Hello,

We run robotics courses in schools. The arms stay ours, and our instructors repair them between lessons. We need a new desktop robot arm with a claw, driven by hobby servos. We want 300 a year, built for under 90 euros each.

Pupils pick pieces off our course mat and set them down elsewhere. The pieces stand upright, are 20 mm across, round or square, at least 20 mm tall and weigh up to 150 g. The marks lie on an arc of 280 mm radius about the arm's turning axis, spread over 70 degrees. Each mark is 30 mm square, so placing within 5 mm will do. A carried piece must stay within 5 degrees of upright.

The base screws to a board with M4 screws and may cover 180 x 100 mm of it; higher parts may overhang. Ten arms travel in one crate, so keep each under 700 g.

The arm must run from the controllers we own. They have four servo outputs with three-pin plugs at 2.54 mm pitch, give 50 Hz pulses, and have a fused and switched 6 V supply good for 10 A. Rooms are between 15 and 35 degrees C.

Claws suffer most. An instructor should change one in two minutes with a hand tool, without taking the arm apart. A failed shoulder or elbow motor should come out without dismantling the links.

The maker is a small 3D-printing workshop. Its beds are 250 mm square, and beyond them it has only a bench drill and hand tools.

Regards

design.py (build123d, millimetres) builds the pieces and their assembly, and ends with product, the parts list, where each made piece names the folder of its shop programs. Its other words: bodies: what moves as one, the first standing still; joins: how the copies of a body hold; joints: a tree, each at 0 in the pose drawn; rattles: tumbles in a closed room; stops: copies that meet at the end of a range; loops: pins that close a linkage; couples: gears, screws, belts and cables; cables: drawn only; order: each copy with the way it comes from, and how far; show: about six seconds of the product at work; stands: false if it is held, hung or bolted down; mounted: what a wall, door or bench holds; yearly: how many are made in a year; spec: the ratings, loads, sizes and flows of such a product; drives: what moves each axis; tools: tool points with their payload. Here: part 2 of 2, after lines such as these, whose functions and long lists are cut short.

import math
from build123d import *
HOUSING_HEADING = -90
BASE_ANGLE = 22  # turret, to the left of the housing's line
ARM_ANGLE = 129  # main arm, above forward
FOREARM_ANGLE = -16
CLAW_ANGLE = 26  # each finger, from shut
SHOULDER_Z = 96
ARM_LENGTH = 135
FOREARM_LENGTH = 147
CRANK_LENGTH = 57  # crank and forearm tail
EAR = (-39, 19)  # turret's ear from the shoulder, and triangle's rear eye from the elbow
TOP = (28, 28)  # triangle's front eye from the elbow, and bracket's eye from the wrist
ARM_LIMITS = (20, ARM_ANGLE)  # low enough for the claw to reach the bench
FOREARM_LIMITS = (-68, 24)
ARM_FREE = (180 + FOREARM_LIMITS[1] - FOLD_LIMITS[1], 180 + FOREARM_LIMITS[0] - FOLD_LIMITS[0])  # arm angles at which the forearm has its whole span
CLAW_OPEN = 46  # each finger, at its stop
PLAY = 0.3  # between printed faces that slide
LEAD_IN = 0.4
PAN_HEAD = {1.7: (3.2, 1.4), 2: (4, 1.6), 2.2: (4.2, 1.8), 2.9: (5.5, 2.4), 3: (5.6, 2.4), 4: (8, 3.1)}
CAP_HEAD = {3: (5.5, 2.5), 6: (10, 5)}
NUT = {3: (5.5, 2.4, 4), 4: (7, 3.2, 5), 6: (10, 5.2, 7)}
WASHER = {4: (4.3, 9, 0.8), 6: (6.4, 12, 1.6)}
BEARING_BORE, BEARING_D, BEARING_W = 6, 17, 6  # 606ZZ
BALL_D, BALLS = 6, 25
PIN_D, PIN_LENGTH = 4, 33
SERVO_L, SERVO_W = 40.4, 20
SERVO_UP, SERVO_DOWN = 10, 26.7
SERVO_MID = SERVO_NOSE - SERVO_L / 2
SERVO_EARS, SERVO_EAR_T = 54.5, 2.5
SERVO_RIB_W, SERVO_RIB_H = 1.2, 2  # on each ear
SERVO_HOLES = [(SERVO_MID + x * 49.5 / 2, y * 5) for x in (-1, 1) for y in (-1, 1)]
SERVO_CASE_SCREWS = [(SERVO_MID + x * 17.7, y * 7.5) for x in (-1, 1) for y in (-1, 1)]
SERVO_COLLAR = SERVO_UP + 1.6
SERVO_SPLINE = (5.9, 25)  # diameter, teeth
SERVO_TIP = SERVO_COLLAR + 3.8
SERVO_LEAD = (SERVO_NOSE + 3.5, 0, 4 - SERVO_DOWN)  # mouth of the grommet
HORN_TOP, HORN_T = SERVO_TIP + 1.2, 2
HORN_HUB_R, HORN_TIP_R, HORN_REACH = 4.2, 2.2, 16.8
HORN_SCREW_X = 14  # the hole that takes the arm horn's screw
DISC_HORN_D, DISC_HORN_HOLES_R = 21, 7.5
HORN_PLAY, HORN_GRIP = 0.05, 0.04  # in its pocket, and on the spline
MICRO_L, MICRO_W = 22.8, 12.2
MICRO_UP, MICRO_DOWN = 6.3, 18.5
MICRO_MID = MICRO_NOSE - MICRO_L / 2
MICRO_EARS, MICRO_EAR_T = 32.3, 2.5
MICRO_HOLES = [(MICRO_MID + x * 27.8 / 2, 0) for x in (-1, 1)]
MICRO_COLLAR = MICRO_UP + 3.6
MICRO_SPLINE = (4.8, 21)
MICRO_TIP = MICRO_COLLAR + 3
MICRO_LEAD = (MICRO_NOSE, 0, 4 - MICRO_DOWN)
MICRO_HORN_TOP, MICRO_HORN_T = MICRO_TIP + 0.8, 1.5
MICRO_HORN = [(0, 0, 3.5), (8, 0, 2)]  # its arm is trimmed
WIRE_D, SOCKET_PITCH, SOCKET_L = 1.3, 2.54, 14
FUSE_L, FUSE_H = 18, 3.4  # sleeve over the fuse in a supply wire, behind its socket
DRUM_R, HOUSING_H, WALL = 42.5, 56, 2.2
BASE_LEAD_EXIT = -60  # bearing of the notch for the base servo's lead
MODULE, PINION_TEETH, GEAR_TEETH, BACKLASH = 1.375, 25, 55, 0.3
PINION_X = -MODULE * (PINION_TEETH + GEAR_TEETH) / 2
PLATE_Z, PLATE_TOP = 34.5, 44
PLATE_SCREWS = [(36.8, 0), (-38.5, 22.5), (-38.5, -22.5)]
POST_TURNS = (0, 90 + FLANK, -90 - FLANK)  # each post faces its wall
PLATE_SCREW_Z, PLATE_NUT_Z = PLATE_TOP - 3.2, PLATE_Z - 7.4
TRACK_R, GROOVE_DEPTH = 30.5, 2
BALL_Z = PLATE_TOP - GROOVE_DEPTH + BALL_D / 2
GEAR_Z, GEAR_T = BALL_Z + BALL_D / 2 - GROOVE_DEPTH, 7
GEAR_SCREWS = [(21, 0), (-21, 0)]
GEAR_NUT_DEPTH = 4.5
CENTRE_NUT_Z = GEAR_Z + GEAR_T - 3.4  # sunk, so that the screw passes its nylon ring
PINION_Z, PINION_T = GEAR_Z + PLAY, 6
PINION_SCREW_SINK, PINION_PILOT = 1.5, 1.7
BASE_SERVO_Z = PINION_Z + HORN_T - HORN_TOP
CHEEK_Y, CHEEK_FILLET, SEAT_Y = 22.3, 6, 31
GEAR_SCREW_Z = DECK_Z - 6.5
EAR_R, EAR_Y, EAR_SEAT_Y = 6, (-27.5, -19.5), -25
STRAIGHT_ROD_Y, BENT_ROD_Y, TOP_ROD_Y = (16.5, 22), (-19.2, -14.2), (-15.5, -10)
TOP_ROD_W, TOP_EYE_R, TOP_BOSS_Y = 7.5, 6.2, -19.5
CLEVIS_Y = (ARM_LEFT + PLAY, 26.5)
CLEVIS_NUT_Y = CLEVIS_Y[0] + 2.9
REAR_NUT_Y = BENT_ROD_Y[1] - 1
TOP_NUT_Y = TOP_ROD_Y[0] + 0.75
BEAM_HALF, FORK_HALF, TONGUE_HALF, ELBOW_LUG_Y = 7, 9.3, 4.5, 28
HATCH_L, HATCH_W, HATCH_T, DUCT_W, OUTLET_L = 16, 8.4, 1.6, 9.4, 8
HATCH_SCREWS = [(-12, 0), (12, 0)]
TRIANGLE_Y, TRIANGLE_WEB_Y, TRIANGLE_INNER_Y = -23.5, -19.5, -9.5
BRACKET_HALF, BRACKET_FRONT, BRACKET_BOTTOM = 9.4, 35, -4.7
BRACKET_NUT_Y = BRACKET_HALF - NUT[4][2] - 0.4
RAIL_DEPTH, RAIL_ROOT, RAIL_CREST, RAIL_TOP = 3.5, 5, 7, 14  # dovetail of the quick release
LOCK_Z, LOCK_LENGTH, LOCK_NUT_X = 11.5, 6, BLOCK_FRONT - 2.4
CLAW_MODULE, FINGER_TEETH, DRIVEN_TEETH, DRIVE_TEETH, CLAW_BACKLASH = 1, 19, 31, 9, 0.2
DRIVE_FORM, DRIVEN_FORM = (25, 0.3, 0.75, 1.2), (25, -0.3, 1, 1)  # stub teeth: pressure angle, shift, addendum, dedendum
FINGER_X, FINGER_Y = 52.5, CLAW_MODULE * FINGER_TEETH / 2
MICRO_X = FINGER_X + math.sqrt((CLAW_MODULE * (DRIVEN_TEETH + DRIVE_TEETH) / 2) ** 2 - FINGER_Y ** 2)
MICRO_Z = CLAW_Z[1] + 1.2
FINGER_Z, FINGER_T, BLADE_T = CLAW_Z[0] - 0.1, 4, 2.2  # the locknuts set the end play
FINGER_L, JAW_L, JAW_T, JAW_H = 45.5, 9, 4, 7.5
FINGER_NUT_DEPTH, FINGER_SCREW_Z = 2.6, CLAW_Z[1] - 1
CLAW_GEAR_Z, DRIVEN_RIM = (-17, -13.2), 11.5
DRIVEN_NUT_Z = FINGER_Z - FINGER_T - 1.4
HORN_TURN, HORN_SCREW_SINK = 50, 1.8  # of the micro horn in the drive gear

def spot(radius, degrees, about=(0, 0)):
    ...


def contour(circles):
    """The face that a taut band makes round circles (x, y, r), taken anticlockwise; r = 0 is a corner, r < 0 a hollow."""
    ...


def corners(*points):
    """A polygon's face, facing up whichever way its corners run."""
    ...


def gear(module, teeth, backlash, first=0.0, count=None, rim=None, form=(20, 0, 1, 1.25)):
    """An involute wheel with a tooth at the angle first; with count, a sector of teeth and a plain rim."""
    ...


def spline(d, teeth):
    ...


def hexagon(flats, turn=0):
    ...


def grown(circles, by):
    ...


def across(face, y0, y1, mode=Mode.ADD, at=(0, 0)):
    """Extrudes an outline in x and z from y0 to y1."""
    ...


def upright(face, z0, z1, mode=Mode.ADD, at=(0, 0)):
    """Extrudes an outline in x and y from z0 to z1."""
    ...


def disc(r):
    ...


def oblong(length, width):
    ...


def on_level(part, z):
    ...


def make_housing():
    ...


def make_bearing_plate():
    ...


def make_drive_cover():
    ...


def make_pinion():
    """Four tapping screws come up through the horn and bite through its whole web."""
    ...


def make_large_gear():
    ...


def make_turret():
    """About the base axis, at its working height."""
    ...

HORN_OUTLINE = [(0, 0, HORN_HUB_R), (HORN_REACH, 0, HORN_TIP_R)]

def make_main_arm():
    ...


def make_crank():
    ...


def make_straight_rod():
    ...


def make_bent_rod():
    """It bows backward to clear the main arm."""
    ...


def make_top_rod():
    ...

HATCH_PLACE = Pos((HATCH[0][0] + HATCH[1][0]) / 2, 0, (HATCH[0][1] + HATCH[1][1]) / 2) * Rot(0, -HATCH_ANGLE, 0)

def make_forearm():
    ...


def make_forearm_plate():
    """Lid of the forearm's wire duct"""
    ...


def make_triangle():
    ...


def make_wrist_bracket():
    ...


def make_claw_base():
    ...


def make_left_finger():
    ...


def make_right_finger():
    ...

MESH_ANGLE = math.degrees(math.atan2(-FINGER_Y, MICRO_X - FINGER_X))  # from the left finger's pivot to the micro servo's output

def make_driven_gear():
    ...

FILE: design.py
def make_drive_gear():
    """A pinion under a cradle for the horn, which swings above the driven gear; that lies along -x from it."""
    low, high = CLAW_GEAR_Z[0], CLAW_GEAR_Z[1] + PLAY
    seat = MICRO_Z - MICRO_HORN_TOP
    rim = seat + MICRO_HORN_T
    with BuildPart() as wheel:
        upright(gear(CLAW_MODULE, DRIVE_TEETH, CLAW_BACKLASH, 180 + 180 / DRIVE_TEETH, form=DRIVE_FORM), low, high)
        tail, reach = Rot(0, 0, HORN_TURN), MICRO_HORN[1][0]
        cradle = contour([(0, 0, 5.7), (reach, 0, 3.8)])
        upright(tail * cradle, high, seat)
        upright(tail * (cradle & Pos(reach + 1, 0) * oblong(2 * reach, 2 * reach)), seat, rim)
        upright(tail * contour(grown(MICRO_HORN, HORN_PLAY)), seat, rim, Mode.SUBTRACT)
        upright(disc(1.15), low, seat, Mode.SUBTRACT)
        upright(disc(2.2), low, low + HORN_SCREW_SINK, Mode.SUBTRACT)
    return wheel.part


# Bought units

def servo_shell(length, width, down, up, mid, corner, seams):
    with BuildPart() as shell:
        with BuildSketch(Plane.XY.offset(-down)):
            with Locations((mid, 0)):
                RectangleRounded(length, width, corner)
        extrude(amount=down + up)
        fillet(on_level(shell.part, -down), corner / 2)
        for z in seams:
            with BuildSketch(Plane.XY.offset(z)):
                with Locations((mid, 0)):
                    Rectangle(length + 1, width + 1)
                    RectangleRounded(length - 0.4, width - 0.4, corner, mode=Mode.SUBTRACT)
            extrude(amount=0.25, mode=Mode.SUBTRACT)
    return shell.part


def make_servo_case():
    with BuildPart() as case:
        add(servo_shell(SERVO_L, SERVO_W, SERVO_DOWN, SERVO_UP, SERVO_MID, 1.6, (-2, 6 - SERVO_DOWN)))
        with BuildSketch():
            with Locations((SERVO_MID, 0)):
                RectangleRounded(SERVO_EARS, SERVO_W - 1, 1.6)
            with Locations(*SERVO_HOLES):
                Circle(2.1, mode=Mode.SUBTRACT)
        extrude(amount=SERVO_EAR_T)
        for end in (1, -1):
            rib = corners((end * SERVO_L / 2, 0), (end * (SERVO_EARS / 2 - 1), 0), (end * SERVO_L / 2, SERVO_RIB_H))
            across(rib, -SERVO_RIB_W / 2, SERVO_RIB_W / 2, at=(SERVO_MID, SERVO_EAR_T))
        upright(contour([(0, 0, 6.5), (-8, 0, 5)]), SERVO_UP, SERVO_COLLAR)
        upright(disc(SERVO_SPLINE[0] / 2 + 0.05), SERVO_UP - 2, SERVO_COLLAR, Mode.SUBTRACT)
        with Locations(SERVO_LEAD):
            Box(4, 4.6, 3.4, align=(Align.MAX, Align.CENTER, Align.CENTER))  # grommet
        # the heads of the case screws lie in open corners
        for x, y in SERVO_CASE_SCREWS:
            with BuildSketch(Plane.XY.offset(-SERVO_DOWN)):
                with Locations((x + math.copysign(3, x), y + math.copysign(3, y))):
                    RectangleRounded(10, 10, 2)
            extrude(amount=1.5, mode=Mode.SUBTRACT)
            upright(disc(0.85), -SERVO_DOWN, 0, Mode.SUBTRACT, (x, y))
    return case.part


def servo_output(size, foot, collar, tip, screw):
    with BuildPart() as output:
        upright(disc(size[0] / 2), foot, collar + 0.3)
        upright(spline(*size), collar + 0.3, tip)
        with BuildSketch(Plane.XZ):  # lead-in of the spline
            add(corners((size[0] / 2 - LEAD_IN, tip), (size[0] / 2 + LEAD_IN, tip - 2 * LEAD_IN), (size[0] / 2 + LEAD_IN, tip)))
        revolve(axis=Axis.Z, mode=Mode.SUBTRACT)
        upright(disc(screw / 2), tip - 5, tip, Mode.SUBTRACT)
    return output.part


def make_servo_output():
    return servo_output(SERVO_SPLINE, SERVO_UP - 2, SERVO_COLLAR, SERVO_TIP, 3)


def make_arm_horn():
    with BuildPart() as horn:
        upright(disc(HORN_HUB_R), SERVO_COLLAR + 0.5, HORN_TOP)
        upright(contour(HORN_OUTLINE), HORN_TOP - HORN_T, HORN_TOP)
        upright(spline(SERVO_SPLINE[0] - HORN_GRIP, SERVO_SPLINE[1]), SERVO_COLLAR, SERVO_TIP, Mode.SUBTRACT)
        upright(disc(PIN_D / 2 + 0.1), SERVO_TIP, HORN_TOP, Mode.SUBTRACT)  # drilled out to pass the shoulder pin
        for x in (8, 11, HORN_SCREW_X, HORN_REACH):
            upright(disc(0.7), HORN_TOP - HORN_T, HORN_TOP, Mode.SUBTRACT, (x, 0))
    return horn.part


def make_disc_horn():
    with BuildPart() as horn:
        upright(disc(HORN_HUB_R), SERVO_COLLAR + 0.5, HORN_TOP)
        upright(disc(DISC_HORN_D / 2), HORN_TOP - HORN_T, HORN_TOP)
        upright(spline(*SERVO_SPLINE), SERVO_COLLAR, SERVO_TIP, Mode.SUBTRACT)
        with Locations((0, 0, HORN_TOP)):
            Hole(1.6)
            with PolarLocations(DISC_HORN_HOLES_R, 4):
                Hole(1.15)
    return horn.part


def make_micro_case():
    with BuildPart() as case:
        add(servo_shell(MICRO_L, MICRO_W, MICRO_DOWN, MICRO_UP, MICRO_MID, 0.8, (-3, 5 - MICRO_DOWN)))
        with BuildSketch():
            with Locations((MICRO_MID, 0)):
                RectangleRounded(MICRO_EARS, MICRO_W, 1)
            with Locations(*MICRO_HOLES):
                Circle(1, mode=Mode.SUBTRACT)
        extrude(amount=MICRO_EAR_T)
        upright(disc(5.8), MICRO_UP, MICRO_COLLAR)
        upright(disc(2.4), MICRO_UP, MICRO_COLLAR, at=(-6, 0))
        upright(disc(MICRO_SPLINE[0] / 2 + 0.05), MICRO_UP, MICRO_COLLAR, Mode.SUBTRACT)
    return case.part


def make_micro_output():
    return servo_output(MICRO_SPLINE, MICRO_UP, MICRO_COLLAR, MICRO_TIP, 2)


def make_micro_horn():
    with BuildPart() as horn:
        upright(disc(MICRO_HORN[0][2]), MICRO_COLLAR + 0.5, MICRO_HORN_TOP)
        upright(contour(MICRO_HORN), MICRO_HORN_TOP - MICRO_HORN_T, MICRO_HORN_TOP)
        upright(spline(*MICRO_SPLINE), MICRO_COLLAR, MICRO_TIP, Mode.SUBTRACT)
        upright(disc(1.1), MICRO_TIP, MICRO_HORN_TOP, Mode.SUBTRACT)
    return horn.part


def make_socket(ways):
    """A crimp housing for 2.54 mm pin headers; the wires enter at x = 0."""
    with BuildPart() as socket:
        Box(SOCKET_L, ways * SOCKET_PITCH, SOCKET_PITCH, align=(Align.MIN, Align.CENTER, Align.CENTER))
        if ways > 1:
            chamfer(socket.edges().filter_by(Axis.X).group_by(Axis.Z)[-1], 0.6)  # key
        for k in range(ways):
            y = (k - (ways - 1) / 2) * SOCKET_PITCH
            with Locations((SOCKET_L, y, 0)):
                Box(12, 1, 1, mode=Mode.SUBTRACT)
            with Locations((9, y, SOCKET_PITCH / 2)):
                Box(3, 1.2, 0.8, mode=Mode.SUBTRACT)
    return socket.part


def make_fused_socket(ways):
    """A socket with the sleeve of its fuse behind it; the wires enter the sleeve at x = 0."""
    low = -SOCKET_PITCH / 2 if ways > 1 else -FUSE_H / 2  # a lead's lies flat on the bench
    with BuildPart() as fused:
        upright(oblong(FUSE_L, max(ways * SOCKET_PITCH, FUSE_H)), low, low + FUSE_H, at=(FUSE_L / 2, 0))
        add(Pos(FUSE_L, 0) * make_socket(ways))
    return fused.part


def make_plug():
    """Three male jumper ends side by side"""
    with BuildPart() as plug:
        Box(SOCKET_L, 3 * SOCKET_PITCH, SOCKET_PITCH, align=(Align.MIN, Align.CENTER, Align.CENTER))
        with Locations(*[(SOCKET_L + 2.8, k * SOCKET_PITCH, 0) for k in (-1, 0, 1)]):
            Box(5.6, 0.64, 0.64)
    return plug.part


def cross_recess(head, high):
    blade = corners((-0.27 * head, high), (-0.06 * head, 0.3 * high), (0.06 * head, 0.3 * high), (0.27 * head, high))
    for turn in (0, 90):
        extrude(Rot(0, 0, turn) * (Plane.XZ * blade), amount=0.06 * head, both=True, mode=Mode.SUBTRACT)


def make_pan_screw(d, length, pointed=False):
    head, high = PAN_HEAD[d]
    tip = (0.1 * d, 0.8 * d) if pointed else (0.39 * d, 0.12 * d)
    with BuildPart() as screw:
        with BuildSketch(Plane.XZ):
            with BuildLine():
                Polyline((0.3 * head, high), (0, high), (0, -length), (tip[0], -length), (d / 2, tip[1] - length), (d / 2, 0), (head / 2, 0), (head / 2, 0.45 * high))
                TangentArc((head / 2, 0.45 * high), (0.3 * head, high), tangent=(-0.15, 1))
            make_face()
        revolve(axis=Axis.Z)
        cross_recess(head, high)
    return screw.part


def make_cap_screw(d, length):
    head, key = CAP_HEAD[d]
    with BuildPart() as screw:
        upright(disc(head / 2), 0, d)
        upright(disc(d / 2), -length, 0)
        chamfer(on_level(screw.part, d) + on_level(screw.part, -length), 0.1 * d)
        upright(hexagon(key), 0.45 * d, d, Mode.SUBTRACT)
    return screw.part


def make_lock_screw():
    """M3, with a cross recess. On the finished claw a 5.5 mm spanner reaches it from above or either side, behind the micro servo"""
    flats, high = NUT[3][0], 2
    with BuildPart() as screw:
        upright(hexagon(flats), 0, high)
        with BuildSketch(Plane.XZ):
            add(corners((0.45 * flats, high), (0.6 * flats, 0.7 * high), (0.6 * flats, high)))
        revolve(axis=Axis.Z, mode=Mode.SUBTRACT)
        cross_recess(flats, high)
        upright(disc(1.5), -LOCK_LENGTH, 0)
        chamfer(on_level(screw.part, -LOCK_LENGTH), 0.3)
    return screw.part


def make_nut(d, locking=True):
    flats, high, whole = NUT[d]
    with BuildPart() as nut:
        upright(hexagon(flats), 0, high)
        if locking:
            upright(disc(0.47 * flats), high, whole)
            fillet(on_level(nut.part, whole), 0.07 * flats)
        upright(disc(d / 2), 0, whole, Mode.SUBTRACT)
    return nut.part


def ring(inside, outside, high):
    with BuildPart() as part:
        upright(disc(outside / 2) - disc(inside / 2), 0, high)
    return part.part


def make_bearing_inner():
    return ring(BEARING_BORE, 9.6, BEARING_W)


def make_bearing_outer():
    """The outer ring with its shields."""
    with BuildPart() as outer:
        upright(disc(BEARING_D / 2) - disc(6.7), 0, BEARING_W)
        upright(disc(6.7) - disc(4.85), 0.3, BEARING_W - 0.3)
    return outer.part


def make_ball():
    with BuildPart() as ball:
        Sphere(BALL_D / 2)
    return ball.part


def make_pin():
    with BuildPart() as pin:
        upright(disc(PIN_D / 2), 0, PIN_LENGTH)
        chamfer(pin.edges().filter_by(GeomType.CIRCLE), 0.4)
    return pin.part


# Places

def raised(degrees):
    return Rot(0, -degrees, 0)


def shifted(point, y=0):
    return Pos(point[0], y, point[1])


def facing(place, y, hand, turn=0):
    """On the pivot at place, on the face at y, with z pointing to the left (1) or right (-1)."""
    return place * Pos(0, y, 0) * Rot(-90 * hand, 0, 0) * Rot(0, 0, turn)


HOUSING = Rot(0, 0, HOUSING_HEADING)
TURRET = Rot(0, 0, HOUSING_HEADING + BASE_ANGLE)
SHOULDER = TURRET * Pos(0, 0, SHOULDER_Z)
ELBOW = SHOULDER * shifted(spot(ARM_LENGTH, ARM_ANGLE))
WRIST = ELBOW * shifted(spot(FOREARM_LENGTH, FOREARM_ANGLE))
CRANK_ANGLE = FOREARM_ANGLE + 180
CRANK, FOREARM = SHOULDER * raised(CRANK_ANGLE), ELBOW * raised(FOREARM_ANGLE)
CRANK_PIN, TAIL_PIN = CRANK * Pos(CRANK_LENGTH, 0), FOREARM * Pos(-CRANK_LENGTH, 0)
EAR_PIN, REAR_PIN = SHOULDER * shifted(EAR), ELBOW * shifted(EAR)
FRONT_PIN, TOP_PIN = ELBOW * shifted(TOP) * raised(FOREARM_ANGLE), WRIST * shifted(TOP)
BASE_RATIO, CLAW_RATIO = GEAR_TEETH / PINION_TEETH, DRIVEN_TEETH / DRIVE_TEETH
BASE_SERVO = HOUSING * Pos(PINION_X, 0, BASE_SERVO_Z)
BASE_OUTPUT = BASE_SERVO * Rot(0, 0, -BASE_RATIO * BASE_ANGLE)
PINION = BASE_OUTPUT * Pos(0, 0, PINION_Z - BASE_SERVO_Z)
SERVO_Y = SEAT_Y + SERVO_EAR_T
RIGHT_SERVO, LEFT_SERVO = facing(SHOULDER * raised(90), -SERVO_Y, 1), facing(SHOULDER * raised(90), SERVO_Y, -1)
RIGHT_OUTPUT, LEFT_OUTPUT = facing(SHOULDER * raised(ARM_ANGLE), -SERVO_Y, 1), facing(CRANK, SERVO_Y, -1)
FLIP = Rot(180, 0, 0)
MICRO_SERVO = WRIST * Pos(MICRO_X, 0, MICRO_Z) * FLIP
DRIVE_GEAR = WRIST * Pos(MICRO_X, 0) * Rot(0, 0, MESH_ANGLE)
MICRO_OUTPUT = DRIVE_GEAR * Pos(0, 0, MICRO_Z) * Rot(0, 0, HORN_TURN) * FLIP
LEFT_FINGER = WRIST * Pos(FINGER_X, FINGER_Y) * Rot(0, 0, CLAW_ANGLE)
RIGHT_FINGER = WRIST * Pos(FINGER_X, -FINGER_Y) * Rot(0, 0, -CLAW_ANGLE)
ALONG_X = Rot(0, 90, 0)
WASHER_T = WASHER[4][2]

# Leads, as they hang and lie, in the turret's frame
LYING = SOCKET_PITCH / 2
RIGHT_SOCKET = TURRET * Pos(-16, -54, LYING) * Rot(0, 0, 140)
LEFT_SOCKET = TURRET * Pos(126, 80, LYING) * Rot(0, 0, 74)
BASE_SOCKET = TURRET * Pos(95, -95, LYING) * Rot(0, 0, -35)
CLAW_SOCKET = TURRET * Pos(186, 92, LYING) * Rot(0, 0, 200)
JUMPER_PLUG = CLAW_SOCKET * Pos(2 * SOCKET_L, 0) * Rot(0, 0, 180)
JUMPER_ENDS = [TURRET * Pos(31, -40, z) * Rot(0, 0, -140) * Rot(0, tilt, 0) for z, tilt in ((24.5, 0), (28.4, -2), (32, -10))]
WIRE_COLOURS = ("brown plastic", "red plastic", "orange plastic")  # ground, supply, signal


def at(place, *point):
    return tuple((place * Pos(*point)).position)


def way(place, *direction):
    return tuple(Vector(at(place, *direction)) - place.position)


def lead(start, leaving, route, socket, colours=WIRE_COLOURS, d=WIRE_D):
    """The wires of a flat lead, side by side: from start (body, place, point), along route (body, point), into a socket."""
    body, place, point = start
    stations = [(body, Vector(at(place, *point))), *((name, Vector(p)) for name, p in route), ("base", socket.position)]
    points = [p for _, p in stations]
    headings = [Vector(way(place, *leaving)), *(((c - b).normalized() + (b - a).normalized()).normalized() for a, b, c in zip(points, points[1:], points[2:])), Vector(way(socket, 1, 0, 0))]
    widths = [Vector(way(place, 0, 1, 0))]
    for p, heading in zip(points[1:], headings[1:]):
        flat = Vector(0, 0, 1).cross(heading) if p.Z < 4 else widths[-1] - heading * widths[-1].dot(heading)
        widths.append(flat.normalized() * math.copysign(1, flat.dot(widths[-1])))
    return [{"d": d, "finish": colour, "through": [[name, tuple(p + width * (k - (len(colours) - 1) / 2) * d), tuple(heading)] for (name, p), heading, width in zip(stations, headings, widths)]}
            for k, colour in enumerate(colours)]


def hanging(body, *points):
    return [(body, at(TURRET, *p)) for p in points]


if __name__ == "__main__":
    servo_case, servo_shaft, arm_horn = make_servo_case(), make_servo_output(), make_arm_horn()
    case_screw, servo_screw = make_pan_screw(1.7, 25), make_pan_screw(2.9, 9.5, True)
    small_screw, micro_screw = make_pan_screw(2.2, 6.5, True), make_pan_screw(1.7, 6, True)
    m4x16, m4x20 = make_pan_screw(4, 16), make_pan_screw(4, 20)
    m3x16, m3x20 = make_cap_screw(3, 16), make_cap_screw(3, 20)
    m3_nut, m3_locknut, m4_locknut = make_nut(3, False), make_nut(3), make_nut(4)
    m4_washer, ball = ring(*WASHER[4]), make_ball()
    fused_socket, single_socket = make_fused_socket(3), make_socket(1)
    servos = (BASE_SERVO, RIGHT_SERVO, LEFT_SERVO)
    assembly = Compound(children=[
        HOUSING * make_housing(),  # Housing-1
        HOUSING * Pos(0, 0, HOUSING_H) * make_drive_cover(),  # Drive cover-1
        PINION * make_pinion(),  # Pinion-1
        TURRET * Pos(0, 0, GEAR_Z) * make_large_gear(),  # Large gear-1
        TURRET * make_turret(),  # Turret-1
        SHOULDER * raised(ARM_ANGLE) * make_main_arm(),  # Main arm-1
        CRANK * make_crank(),  # Crank-1
        CRANK_PIN * raised(ARM_ANGLE - CRANK_ANGLE) * make_straight_rod(),  # Straight rod-1
        EAR_PIN * raised(ARM_ANGLE) * make_bent_rod(),  # Bent rod-1
        FOREARM * make_forearm(),  # Forearm-1
        FOREARM * HATCH_PLACE * make_forearm_plate(),  # Forearm plate-1
        ELBOW * make_triangle(),  # Triangle-1
        FRONT_PIN * make_top_rod(),  # Top rod-1
        WRIST * make_wrist_bracket(),  # Wrist bracket-1
        WRIST * make_claw_base(),  # Claw base-1
        LEFT_FINGER * Pos(0, 0, FINGER_Z) * make_left_finger(),  # Left finger-1
        RIGHT_FINGER * Pos(0, 0, FINGER_Z) * make_right_finger(),  # Right finger-1
        LEFT_FINGER * make_driven_gear(),  # Driven gear-1
        DRIVE_GEAR * make_drive_gear(),  # Drive gear-1
        *[place * servo_case for place in servos],  # Servo case
        *[place * servo_shaft for place in (BASE_OUTPUT, RIGHT_OUTPUT, LEFT_OUTPUT)],  # Servo output
        *[place * Pos(x, y, 1.5 - SERVO_DOWN) * FLIP * case_screw for place in servos for x, y in SERVO_CASE_SCREWS],  # Servo case screw
        BASE_OUTPUT * make_disc_horn(),  # Disc horn-1
        *[place * arm_horn for place in (RIGHT_OUTPUT, LEFT_OUTPUT)],  # Arm horn
        *[place * Pos(HORN_SCREW_X, 0, HORN_TOP - HORN_T) * FLIP * micro_screw for place in (RIGHT_OUTPUT, LEFT_OUTPUT)],  # Arm horn screw
        MICRO_SERVO * make_micro_case(),  # Micro servo case-1
        MICRO_OUTPUT * make_micro_output(),  # Micro servo output-1
        MICRO_OUTPUT * make_micro_horn(),  # Micro horn-1
        *[BASE_SERVO * Pos(x, y, SERVO_EAR_T) * servo_screw for x, y in SERVO_HOLES],  # Servo screw
        *[place * Pos(x, y) * FLIP * servo_screw for place in servos[1:] for x, y in SERVO_HOLES],  # Servo screw
        *[MICRO_SERVO * Pos(x, y) * FLIP * micro_screw for x, y in MICRO_HOLES],  # Micro servo screw
        PINION * Pos(0, 0, PINION_T - PINION_SCREW_SINK) * make_cap_screw(3, 8),  # Horn screw-1
        *[PINION * Pos(*spot(DISC_HORN_HOLES_R, 90 * k)) * FLIP * small_screw for k in range(4)],  # Small tapping screw
        *[FOREARM * HATCH_PLACE * Pos(x, y, HATCH_T) * small_screw for x, y in HATCH_SCREWS],  # Small tapping screw
        DRIVE_GEAR * Pos(0, 0, CLAW_GEAR_Z[0] + HORN_SCREW_SINK) * FLIP * make_pan_screw(2, 8),  # Micro horn screw-1
        HOUSING * Pos(0, 0, PLATE_Z) * make_bearing_plate(),  # Bearing plate-1
        Pos(0, 0, PLATE_Z) * make_bearing_outer(),  # Bearing outer ring-1
        Pos(0, 0, PLATE_Z) * make_bearing_inner(),  # Bearing inner ring-1
        *[Pos(*spot(TRACK_R, 360 / BALLS * k), BALL_Z) * ball for k in range(BALLS)],  # Ball
        Pos(0, 0, PLATE_Z) * FLIP * ring(*WASHER[6]),  # Washer M6-1
        Pos(0, 0, PLATE_Z - WASHER[6][2]) * FLIP * make_cap_screw(6, 25),  # Centre screw-1
        TURRET * Pos(0, 0, CENTRE_NUT_Z) * make_nut(6),  # Locknut M6-1
        *[HOUSING * Pos(x, y, PLATE_SCREW_Z) * m3x16 for x, y in PLATE_SCREWS],  # Plate screw
        *[HOUSING * Pos(x, y, PLATE_NUT_Z) * Rot(0, 0, turn) * m3_nut for (x, y), turn in zip(PLATE_SCREWS, POST_TURNS)],  # Nut M3
        *[TURRET * Pos(x, y, GEAR_SCREW_Z) * m3x20 for x, y in GEAR_SCREWS],  # Gear screw
        *[TURRET * Pos(x, y, GEAR_Z + GEAR_NUT_DEPTH) * FLIP * m3_locknut for x, y in GEAR_SCREWS],  # Locknut M3
        facing(SHOULDER, -PIN_LENGTH / 2, 1) * make_pin(),  # Shoulder pin-1
        facing(ELBOW, TRIANGLE_Y - WASHER_T, -1) * make_pan_screw(4, 60),  # Elbow axle-1
        facing(EAR_PIN, EAR_SEAT_Y, -1, 20) * m4x20,  # Pivot screw M4x20-1
        *[facing(place, CLEVIS_Y[1] + WASHER_T, 1) * m4x20 for place in (CRANK_PIN, TAIL_PIN)],  # Pivot screw M4x20
        *[facing(place, TRIANGLE_Y - WASHER_T, -1) * m4x16 for place in (REAR_PIN, FRONT_PIN)],  # Pivot screw M4x16
        facing(WRIST, -FORK_HALF, -1, 30) * make_pan_screw(4, 25),  # Wrist screw-1
        facing(TOP_PIN, TOP_BOSS_Y, -1) * make_pan_screw(4, 30),  # Top screw-1
        *[facing(place, y, 1) * m4_washer for place, y in ((ELBOW, ELBOW_LUG_Y), (EAR_PIN, BENT_ROD_Y[1]), (CRANK_PIN, CLEVIS_Y[1]), (TAIL_PIN, CLEVIS_Y[1]))],  # Washer M4
        *[facing(place, TRIANGLE_Y, -1) * m4_washer for place in (ELBOW, REAR_PIN, FRONT_PIN)],  # Washer M4
        *[facing(place, y + WASHER_T, 1) * m4_locknut for place, y in ((ELBOW, ELBOW_LUG_Y), (EAR_PIN, BENT_ROD_Y[1]))],  # Locknut M4
        *[facing(place, y, 1) * m4_locknut for place, y in ((REAR_PIN * raised(ARM_ANGLE), REAR_NUT_Y), (WRIST, FORK_HALF))],  # Locknut M4
        *[facing(place, CLEVIS_NUT_Y, -1) * m4_locknut for place in (CRANK_PIN, TAIL_PIN)],  # Locknut M4
        *[facing(place, y, 1) * m4_locknut for place, y in ((FRONT_PIN, TOP_NUT_Y), (TOP_PIN, BRACKET_NUT_Y))],  # Locknut M4
        WRIST * Pos(BRACKET_FRONT + RAIL_DEPTH + LOCK_LENGTH, 0, LOCK_Z) * ALONG_X * make_lock_screw(),  # Lock screw-1
        WRIST * Pos(LOCK_NUT_X - NUT[3][1], 0, LOCK_Z) * ALONG_X * Rot(0, 0, 90) * m3_nut,  # Nut M3-4
        LEFT_FINGER * Pos(0, 0, FINGER_SCREW_Z) * make_pan_screw(3, 16),  # Left finger screw-1
        RIGHT_FINGER * Pos(0, 0, FINGER_SCREW_Z) * make_pan_screw(3, 12),  # Right finger screw-1
        LEFT_FINGER * Pos(0, 0, DRIVEN_NUT_Z) * FLIP * m3_locknut,  # Locknut M3-3
        RIGHT_FINGER * Pos(0, 0, FINGER_Z - FINGER_T + FINGER_NUT_DEPTH) * FLIP * m3_locknut,  # Locknut M3-4
        *[place * fused_socket for place in (RIGHT_SOCKET, LEFT_SOCKET, BASE_SOCKET)],  # Fused lead socket
        CLAW_SOCKET * make_socket(3),  # Lead socket-1
        JUMPER_PLUG * make_plug(),  # Jumper plug-1
        *[place * single_socket for place in (JUMPER_ENDS[0], JUMPER_ENDS[2])],  # Jumper socket
        JUMPER_ENDS[1] * make_fused_socket(1),  # Fused jumper socket-1
    ])


def printed(name):
    return name, {"folder": name.lower().replace(" ", "_"), "material": "PLA", "finish": "#ffc800 plastic"}


def copies(name, *numbers):
    return [f"{name}-{n}" for n in numbers]


def hinge(name, on, moves, place, axis=(0, -1, 0), **more):
    return {"name": name, "type": "hinge", "on": on, "moves": moves, "at": at(place, 0, 0, 0), "axis": way(place, *axis), **more}


def put(names, place, direction, travel, **more):
    return {"put": [names] if isinstance(names, str) else names, "from": way(place, *direction), "travel": travel, **more}


def led(names, place, *moves):
    return {"put": [names] if isinstance(names, str) else names, "path": [way(place, *move) for move in moves]}


def servo_unit(k):
    return [f"Servo case-{k}", f"Servo output-{k}", *copies("Servo case screw", *range(4 * k - 3, 4 * k + 1))]


STANDARD_SERVO = "hobby servo standard 55 g, metal gears, 1.08 N m at 6 V"
MICRO = "hobby servo micro 13 g, metal gears, 0.2 N m at 6 V"
BEARING = "ball bearing 606ZZ, 6 x 17 x 6"
UP, DOWN, LEFT, RIGHT, AHEAD = (0, 0, 1), (0, 0, -1), (0, 1, 0), (0, -1, 0), (1, 0, 0)

product = {
    "name": "Printed servo robot arm",
    "yearly": 300,
    "pieces": {
        **dict(map(printed, ("Housing", "Bearing plate", "Drive cover", "Pinion", "Large gear", "Turret", "Main arm", "Crank", "Straight rod", "Bent rod", "Forearm",
                             "Forearm plate", "Triangle", "Top rod", "Wrist bracket", "Claw base", "Left finger", "Right finger", "Driven gear", "Drive gear"))),
        "Servo case": {"bought": STANDARD_SERVO, "material": "pa6, glass-filled", "finish": "black plastic", "grams": 52},
        "Servo output": {"bought": STANDARD_SERVO, "material": "brass", "finish": "brass", "grams": 1.2,
                         "threads": [{"male": False, "d": 3, "pitch": 0.5, "from": [0, 0, SERVO_TIP], "to": [0, 0, SERVO_TIP - 5]}]},
        "Servo case screw": {"bought": STANDARD_SERVO, "material": "steel", "finish": "zinc steel", "grams": 0.45},
        "Disc horn": {"bought": "servo horn, round 21 mm, 25 teeth, four 2.3 mm holes", "material": "PA6", "finish": "black plastic", "grams": 0.9},
        "Arm horn": {"bought": "servo horn, single arm, 25 teeth", "material": "PA6", "finish": "black plastic", "grams": 0.4},
        "Micro servo case": {"bought": MICRO, "material": "PC", "finish": "#3a3238 plastic", "grams": 12.7},
        "Micro servo output": {"bought": MICRO, "material": "brass", "finish": "brass", "grams": 0.7,
                               "threads": [{"male": False, "d": 2, "pitch": 0.4, "from": [0, 0, MICRO_TIP], "to": [0, 0, MICRO_TIP - 5]}]},
        "Micro horn": {"bought": "micro servo horn, single arm, 21 teeth", "material": "PA6", "finish": "black plastic", "grams": 0.2},
        "Servo screw": {"bought": "TAPPING 2.9x9.5"},
        "Micro servo screw": {"bought": "TAPPING 1.7x6"},
        "Arm horn screw": {"bought": "TAPPING 1.7x6"},
        "Small tapping screw": {"bought": "TAPPING 2.2x6.5"},
        "Horn screw": {"bought": "ISO4762 M3x8", "finish": "zinc steel"},
        "Micro horn screw": {"bought": "ISO7045 M2x8"},
        "Bearing outer ring": {"bought": BEARING, "material": "bearing steel 100Cr6", "finish": "steel", "grams": 4},
        "Bearing inner ring": {"bought": BEARING, "material": "bearing steel 100Cr6", "finish": "steel", "grams": 2},
        "Ball": {"bought": "BALL 6", "rattles": True},  # uncaged in their closed track, but preloaded: they roll and don't tumble
        "Washer M6": {"bought": "ISO7089 M6"},
        "Centre screw": {"bought": "ISO4762 M6x25"},
        "Locknut M6": {"bought": "ISO7040 M6"},
        "Plate screw": {"bought": "ISO4762 M3x16", "finish": "zinc steel"},
        "Gear screw": {"bought": "ISO4762 M3x20", "finish": "zinc steel"},
        "Lock screw": {"bought": "hexagon head screw with cross recess JIS B1187, M3 x 6", "material": "steel", "finish": "zinc steel", "grams": 0.7,
                       "threads": [{"male": True, "d": 3, "pitch": 0.5, "from": [0, 0, 0], "to": [0, 0, -LOCK_LENGTH]}]},
        "Nut M3": {"bought": "ISO4032 M3"},
        "Shoulder pin": {"bought": "ISO2338 4x33"},
        "Elbow axle": {"bought": "pan head screw DIN 7985, cross recess, M4 x 60", "material": "steel", "finish": "zinc steel", "grams": 6,
                       "threads": [{"male": True, "d": 4, "pitch": 0.7, "from": [0, 0, 0], "to": [0, 0, -60]}]},
        "Pivot screw M4x20": {"bought": "ISO7045 M4x20"},
        "Pivot screw M4x16": {"bought": "ISO7045 M4x16"},
        "Wrist screw": {"bought": "ISO7045 M4x25"},
        "Top screw": {"bought": "ISO7045 M4x30"},
        "Washer M4": {"bought": "ISO7089 M4"},
        "Locknut M4": {"bought": "ISO10511 M4"},
        "Left finger screw": {"bought": "ISO7045 M3x16"},
        "Right finger screw": {"bought": "ISO7045 M3x12"},
        "Locknut M3": {"bought": "ISO10511 M3"},
        "Lead socket": {"bought": "servo lead socket, 3 pins at 2.54 mm, 3 A", "material": "PA6", "finish": "black plastic", "grams": 0.5},
        "Fused lead socket": {"bought": "servo lead socket, 3 pins at 2.54 mm, 3 A, with slow-blowing axial fuse in the red wire", "material": "PA6", "finish": "black plastic", "grams": 1},
        "Fused jumper socket": {"bought": "jumper wire socket, 1 pin at 2.54 mm, 1 A, with slow-blowing axial fuse", "material": "PA6", "finish": "black plastic", "grams": 0.5},
        "Jumper plug": {"bought": "jumper wire plug, 3 pins at 2.54 mm, 1 A", "material": "PA6", "finish": "black plastic", "grams": 0.5},
        "Jumper socket": {"bought": "jumper wire socket, 1 pin at 2.54 mm, 1 A", "material": "PA6", "finish": "black plastic", "grams": 0.2},
    },
    "bodies": {
        "base": ["Housing-1"],
        "pinion": ["Pinion-1", "Servo output-1", "Disc horn-1", "Horn screw-1", *copies("Small tapping screw", 1, 2, 3, 4)],
        "turret": ["Turret-1", "Large gear-1", "Bearing inner ring-1", "Washer M6-1", "Centre screw-1", "Locknut M6-1", *copies("Gear screw", 1, 2), *copies("Locknut M3", 1, 2),
                   *copies("Servo case", 2, 3), *copies("Servo case screw", *range(5, 13)), *copies("Servo screw", *range(5, 13)), "Shoulder pin-1",
                   "Pivot screw M4x20-1", "Washer M4-2", "Locknut M4-2"],
        "main arm": ["Main arm-1", "Servo output-2", "Arm horn-1", "Arm horn screw-1"],
        "crank": ["Crank-1", "Servo output-3", "Arm horn-2", "Arm horn screw-2", "Pivot screw M4x20-2", "Washer M4-3", "Locknut M4-5"],
        "straight rod": ["Straight rod-1"],
        "bent rod": ["Bent rod-1", "Pivot screw M4x16-1", "Washer M4-6", "Locknut M4-3"],
        "forearm": ["Forearm-1", "Forearm plate-1", *copies("Small tapping screw", 5, 6), "Elbow axle-1", "Washer M4-1", "Washer M4-5", "Locknut M4-1",
                    "Pivot screw M4x20-3", "Washer M4-4", "Locknut M4-6", "Wrist screw-1", "Locknut M4-4"],
        "triangle": ["Triangle-1"],
        "top rod": ["Top rod-1", "Pivot screw M4x16-2", "Washer M4-7", "Locknut M4-7"],
        "wrist": ["Wrist bracket-1", "Top screw-1", "Locknut M4-8", "Claw base-1", "Lock screw-1", "Nut M3-4", "Micro servo case-1", *copies("Micro servo screw", 1, 2)],
        "drive gear": ["Drive gear-1", "Micro servo output-1", "Micro horn-1", "Micro horn screw-1"],
        "left finger": ["Left finger-1", "Driven gear-1", "Left finger screw-1", "Locknut M3-3"],
        "right finger": ["Right finger-1", "Right finger screw-1", "Locknut M3-4"],
    },
    "joins": [
        ["Bearing outer ring-1", "Bearing plate-1", "press"],
        ["Drive cover-1", "Housing-1", "snap"],
        ["Arm horn-1", "Servo output-2", "press"],
        ["Arm horn-2", "Servo output-3", "press"],
    ],

    "joints": [
        hinge("base", "base", "turret", Pos(0, 0, BALL_Z), UP, range=[-41 - BASE_ANGLE, 41 - BASE_ANGLE]),
        hinge("pinion", "base", "pinion", PINION, UP),
        hinge("shoulder", "turret", "main arm", SHOULDER, range=[limit - ARM_ANGLE for limit in ARM_LIMITS]),
        hinge("elbow", "turret", "crank", SHOULDER * Pos(0, CLEVIS_Y[0]), range=[limit - FOREARM_ANGLE for limit in FOREARM_LIMITS], after={"shoulder": sum(ARM_FREE) / 2 - ARM_ANGLE}),
        hinge("forearm pivot", "main arm", "forearm", ELBOW),
        hinge("crank pin", "crank", "straight rod", CRANK_PIN * Pos(0, sum(STRAIGHT_ROD_Y) / 2)),
        hinge("ear pin", "turret", "bent rod", EAR_PIN * Pos(0, sum(BENT_ROD_Y) / 2)),
        hinge("triangle pivot", "forearm", "triangle", ELBOW * Pos(0, TRIANGLE_WEB_Y)),
        hinge("top rod pin", "triangle", "top rod", FRONT_PIN * Pos(0, TOP_ROD_Y[0])),
        hinge("wrist", "forearm", "wrist", WRIST),
        hinge("claw", "wrist", "left finger", LEFT_FINGER * Pos(0, 0, FINGER_Z), UP, range=[-CLAW_ANGLE, CLAW_OPEN - CLAW_ANGLE]),
        hinge("right finger", "wrist", "right finger", RIGHT_FINGER * Pos(0, 0, FINGER_Z), UP),
        hinge("drive gear", "wrist", "drive gear", DRIVE_GEAR * Pos(0, 0, CLAW_GEAR_Z[1]), UP),
    ],
    "stops": [{"joint": "claw", "at": CLAW_OPEN - CLAW_ANGLE, "between": ["Left finger-1", "Right finger-1"]}],
    "loops": [
        {"between": ["straight rod", "forearm"], "at": at(TAIL_PIN, 0, sum(STRAIGHT_ROD_Y) / 2, 0), "axis": way(TURRET, *RIGHT)},
        {"between": ["bent rod", "triangle"], "at": at(REAR_PIN, 0, sum(BENT_ROD_Y) / 2, 0), "axis": way(TURRET, *RIGHT)},
        {"between": ["top rod", "wrist"], "at": at(TOP_PIN, 0, TOP_ROD_Y[0], 0), "axis": way(TURRET, *RIGHT)},
    ],
    "couples": [
        {"follows": "pinion", "drive": "base", "ratio": -BASE_RATIO, "between": ["Pinion-1", "Large gear-1"]},
        {"follows": "right finger", "drive": "claw", "ratio": -1, "between": ["Right finger-1", "Left finger-1"]},
        {"follows": "drive gear", "drive": "claw", "ratio": -CLAW_RATIO, "between": ["Drive gear-1", "Driven gear-1"]},
    ],
    # Peak is the servo's stall torque at 6 V, rated half of it; the gear stages pass on 90%.
    # Within the controller's limits, weight and payload ask at most 0.38 N m of the shoulder and 0.29 of the elbow.
    # The claw's servo turns 158 degrees through 31 : 9. At rated torque each jaw, 41 mm out, presses 3.8 N, so the two hold 2.3 N at a friction of 0.3; the payload weighs 1.5 N.
    "drives": [
        {"joint": "base", "by": ["Servo case-1", "Servo output-1"], "rated": 1.05, "peak": 2.1, "speed": 180},
        {"joint": "shoulder", "by": ["Servo case-2", "Servo output-2"], "rated": 0.54, "peak": 1.08, "speed": 400},
        {"joint": "elbow", "by": ["Servo case-3", "Servo output-3"], "rated": 0.54, "peak": 1.08, "speed": 400},
        {"joint": "claw", "by": ["Micro servo case-1", "Micro servo output-1"], "rated": 0.31, "peak": 0.62, "speed": 170},
    ],
    "tools": [{"on": "Claw base-1", "at": at(WRIST, FINGER_X + FINGER_L - JAW_L / 2, 0, FINGER_Z + JAW_H / 2), "payload_kg": 0.15}],
    # One rail: 6 V, 8.3 A stalled, through the user's servo controller, which needs a main fuse, and a switch as the stop; the arm is sold without these two.
    # Each servo holds its own driver board and potentiometer, and has one lead: brown ground, red 6 V, orange 50 Hz pulses.
    # Base, shoulder and elbow servos: 2.5 A stalled, each on a 3 A socket with a fuse in the red wire. Claw servo: 0.8 A stalled, on a socket and three jumper wires, the middle one fused.
    # The claw's lead turns aside at the servo, where hot glue holds it, and drops outside the left finger, clear of the work. It can instead be drawn through bracket, forearm and main arm, with its joint under the forearm plate.
    "cables": [
        *lead(("turret", RIGHT_SERVO, SERVO_LEAD), AHEAD,
              hanging("turret", (9, -53, 115.5), (26, -48, 112), (54, -40, 99)) + hanging("base", (67.5, -39, 75), (70, -47, 37), (52, -61, 12), (26, -78, 1), (10, -79, 1)), RIGHT_SOCKET),
        *lead(("turret", LEFT_SERVO, SERVO_LEAD), AHEAD,
              hanging("turret", (6, 53, 115), (16, 46, 102), (20, 43, 81)) + hanging("base", (23, 35, 62), (33, 30, 30), (57, 14, 6), (88, 9, 1), (111, 40, 1)), LEFT_SOCKET, WIRE_COLOURS[::-1]),
        *lead(("base", BASE_SERVO, SERVO_LEAD), AHEAD,
              [("base", at(HOUSING, *p)) for p in ((-26, 0, 5), (-4, -10, 1.2), (*spot(34, BASE_LEAD_EXIT), 1), (*spot(48, BASE_LEAD_EXIT), 1))] + hanging("base", (42, -63, 1)), BASE_SOCKET),
        *lead(("wrist", MICRO_SERVO, MICRO_LEAD), AHEAD,
              hanging("wrist", (137, 6, 180), (133, 31, 173), (147, 52, 150)) + hanging("base", (206, 86, 20), (203, 98, 2)), CLAW_SOCKET, d=1.1),
        *[cable for k, colour in enumerate(("red plastic", "orange plastic", "yellow plastic")) for cable in
          lead(("base", JUMPER_PLUG, (0, (k - 1) * SOCKET_PITCH, 0)), (-1, 0, 0),
               hanging("base", (140, 54 - 1.5 * k, 1), (112, 20 - 1.5 * k, 1), (78, 2 - 1.5 * k, 2), (58, -10, 7 + 1.4 * k), (45, -28, 20 + 1.5 * k)), JUMPER_ENDS[k], [colour])],
    ],
    "order": [
        {"put": ["Housing-1"]},
        *[put(f"Nut M3-{k + 1}", HOUSING * Rot(0, 0, turn), (-1, 0, 0), 9) for k, turn in enumerate(POST_TURNS)],
        put(servo_unit(1), HOUSING, UP, 60),
        put(copies("Servo screw", 1, 2, 3, 4), HOUSING, UP, 40),
        {"group": "plate", "steps": [{"put": ["Bearing plate-1"]}, put(["Bearing outer ring-1", "Bearing inner ring-1"], HOUSING, DOWN, 10)]},
        put("@plate", HOUSING, UP, 30),
        put(copies("Plate screw", 1, 2, 3), HOUSING, UP, 30),
        {"group": "pinion", "steps": [{"put": ["Pinion-1"]}, put("Disc horn-1", HOUSING, DOWN, 10), put(copies("Small tapping screw", 1, 2, 3, 4), HOUSING, DOWN, 12)]},
        put("@pinion", HOUSING, UP, 20),
        put("Horn screw-1", HOUSING, UP, 20),
        put(copies("Ball", *range(1, BALLS + 1)), HOUSING, UP, 20),
        {"group": "turret", "steps": [{"put": ["Turret-1"]}, put("Locknut M6-1", TURRET, DOWN, 12), put("Large gear-1", TURRET, DOWN, 12),
                                      put(copies("Locknut M3", 1, 2), TURRET, DOWN, 8), put(copies("Gear screw", 1, 2), TURRET, UP, 60)]},
        put("@turret", HOUSING, UP, 20),
        put("Washer M6-1", HOUSING, DOWN, 40),
        put("Centre screw-1", HOUSING, DOWN, 65),
        led("Drive cover-1", HOUSING, (0, 0, 10), (-40, 0, 0)),
        {"group": "main arm", "steps": [{"put": ["Main arm-1"]}, put("Arm horn-1", TURRET, RIGHT, 10), put("Arm horn screw-1", TURRET, RIGHT, 12)]},
        put("@main arm", SHOULDER * raised(ARM_ANGLE), AHEAD, 50),
        {"group": "crank", "steps": [{"put": ["Crank-1"]}, put("Arm horn-2", TURRET, LEFT, 10), put("Arm horn screw-2", TURRET, LEFT, 12), put("Straight rod-1", CRANK, AHEAD, 25),
                                     put("Locknut M4-5", TURRET, RIGHT, 10), put("Washer M4-3", TURRET, LEFT, 5), put("Pivot screw M4x20-2", TURRET, LEFT, 25)]},
        put("@crank", CRANK, AHEAD, 60),
        put("Shoulder pin-1", TURRET, RIGHT, 60),
        # each servo goes in driven to the angle of its link; the half tooth that may be left is trimmed in the controller
        put(servo_unit(2), TURRET, RIGHT, 30),
        put(servo_unit(3), TURRET, LEFT, 30),
        put(copies("Servo screw", 5, 6, 7, 8), TURRET, RIGHT, 40),
        put(copies("Servo screw", 9, 10, 11, 12), TURRET, LEFT, 40),
        {"group": "forearm", "steps": [{"put": ["Forearm-1"]}, put("Forearm plate-1", FOREARM * HATCH_PLACE, UP, 8),
                                       put(copies("Small tapping screw", 5, 6), FOREARM * HATCH_PLACE, UP, 10), put("Locknut M4-6", TURRET, RIGHT, 8)]},
        put("@forearm", FOREARM * raised(115), AHEAD, 40),
        put("Washer M4-4", TURRET, LEFT, 5),
        put("Pivot screw M4x20-3", TURRET, LEFT, 25),
        {"group": "levelling", "steps": [{"put": ["Triangle-1"]}, put("Top rod-1", TURRET, LEFT, 10), put("Locknut M4-7", TURRET, LEFT, 8),
                                         put(copies("Washer M4", 6, 7), TURRET, RIGHT, 5), put("Pivot screw M4x16-2", TURRET, RIGHT, 20),
                                         put("Bent rod-1", TURRET, LEFT, 15), put("Locknut M4-3", TURRET, LEFT, 10), put("Pivot screw M4x16-1", TURRET, RIGHT, 20)]},
        put("@levelling", TURRET * raised(129), AHEAD, 60),
        put("Washer M4-5", TURRET, RIGHT, 5),
        put("Elbow axle-1", TURRET, RIGHT, 65),
        put("Washer M4-1", TURRET, LEFT, 15),
        put("Locknut M4-1", TURRET, LEFT, 15),
        put("Pivot screw M4x20-1", TURRET, RIGHT, 25),
        led("Washer M4-2", TURRET, (0, 10.5, 0), (-40, 0, 5)),
        led("Locknut M4-2", TURRET, (0, 10, 0), (-40, 0, 5)),
        {"group": "bracket", "steps": [{"put": ["Wrist bracket-1"]}, put("Locknut M4-8", TURRET, LEFT, 8)]},
        put("@bracket", TURRET, AHEAD, 30),
        put("Wrist screw-1", TURRET, RIGHT, 30),
        put("Locknut M4-4", TURRET, LEFT, 10),
        put("Top screw-1", TURRET, RIGHT, 35),
        {"group": "claw drive", "steps": [{"put": ["Drive gear-1"]}, put("Micro horn-1", TURRET, UP, 8)]},
        {"group": "claw", "steps": [{"put": ["Claw base-1"]}, put("Nut M3-4", TURRET, (-1, 0, 0), 10), put("Lock screw-1", TURRET, AHEAD, 15),
                                    put("Left finger-1", TURRET, DOWN, 15), put("Right finger-1", TURRET, DOWN, 15),
                                    put(["Micro servo case-1", "Micro servo output-1"], TURRET, UP, 20), put(copies("Micro servo screw", 1, 2), TURRET, UP, 30),
                                    put("@claw drive", TURRET, DOWN, 12), put("Micro horn screw-1", TURRET, DOWN, 12), put("Driven gear-1", TURRET, DOWN, 10),
                                    put(copies("Locknut M3", 3, 4), TURRET, DOWN, 12), put(["Left finger screw-1", "Right finger screw-1"], TURRET, UP, 35)]},
        put("@claw", TURRET, UP, 55),  # finished and tried; half a turn of the lock screw fixes it
        put([*copies("Fused lead socket", 1, 2, 3), "Lead socket-1", *copies("Jumper socket", 1, 2), "Fused jumper socket-1"], TURRET, (1, -1, 0), 15),
        put("Jumper plug-1", JUMPER_PLUG, (-1, 0, 0), 10),
    ],
    "show": [
        {"move": {"base": 15, "shoulder": -105, "elbow": -46, "claw": 18}, "seconds": 1.5},
        {"move": {"claw": -14}, "seconds": 0.5},
        {"move": {"shoulder": -45, "elbow": 12}, "seconds": 1},
        {"move": {"base": -58}, "seconds": 0.9},
        {"move": {"shoulder": -105, "elbow": -46}, "seconds": 1},
        {"move": {"claw": 18}, "seconds": 0.4},
        {"move": {"base": 0, "shoulder": 0, "elbow": 0, "claw": 0}, "seconds": 1.4},
    ],
    "stands": False,
    "mounted": ["Housing-1"],  # by three M4 screws of the user's
    "spec": {"grams": 520, "volts": 6},
}
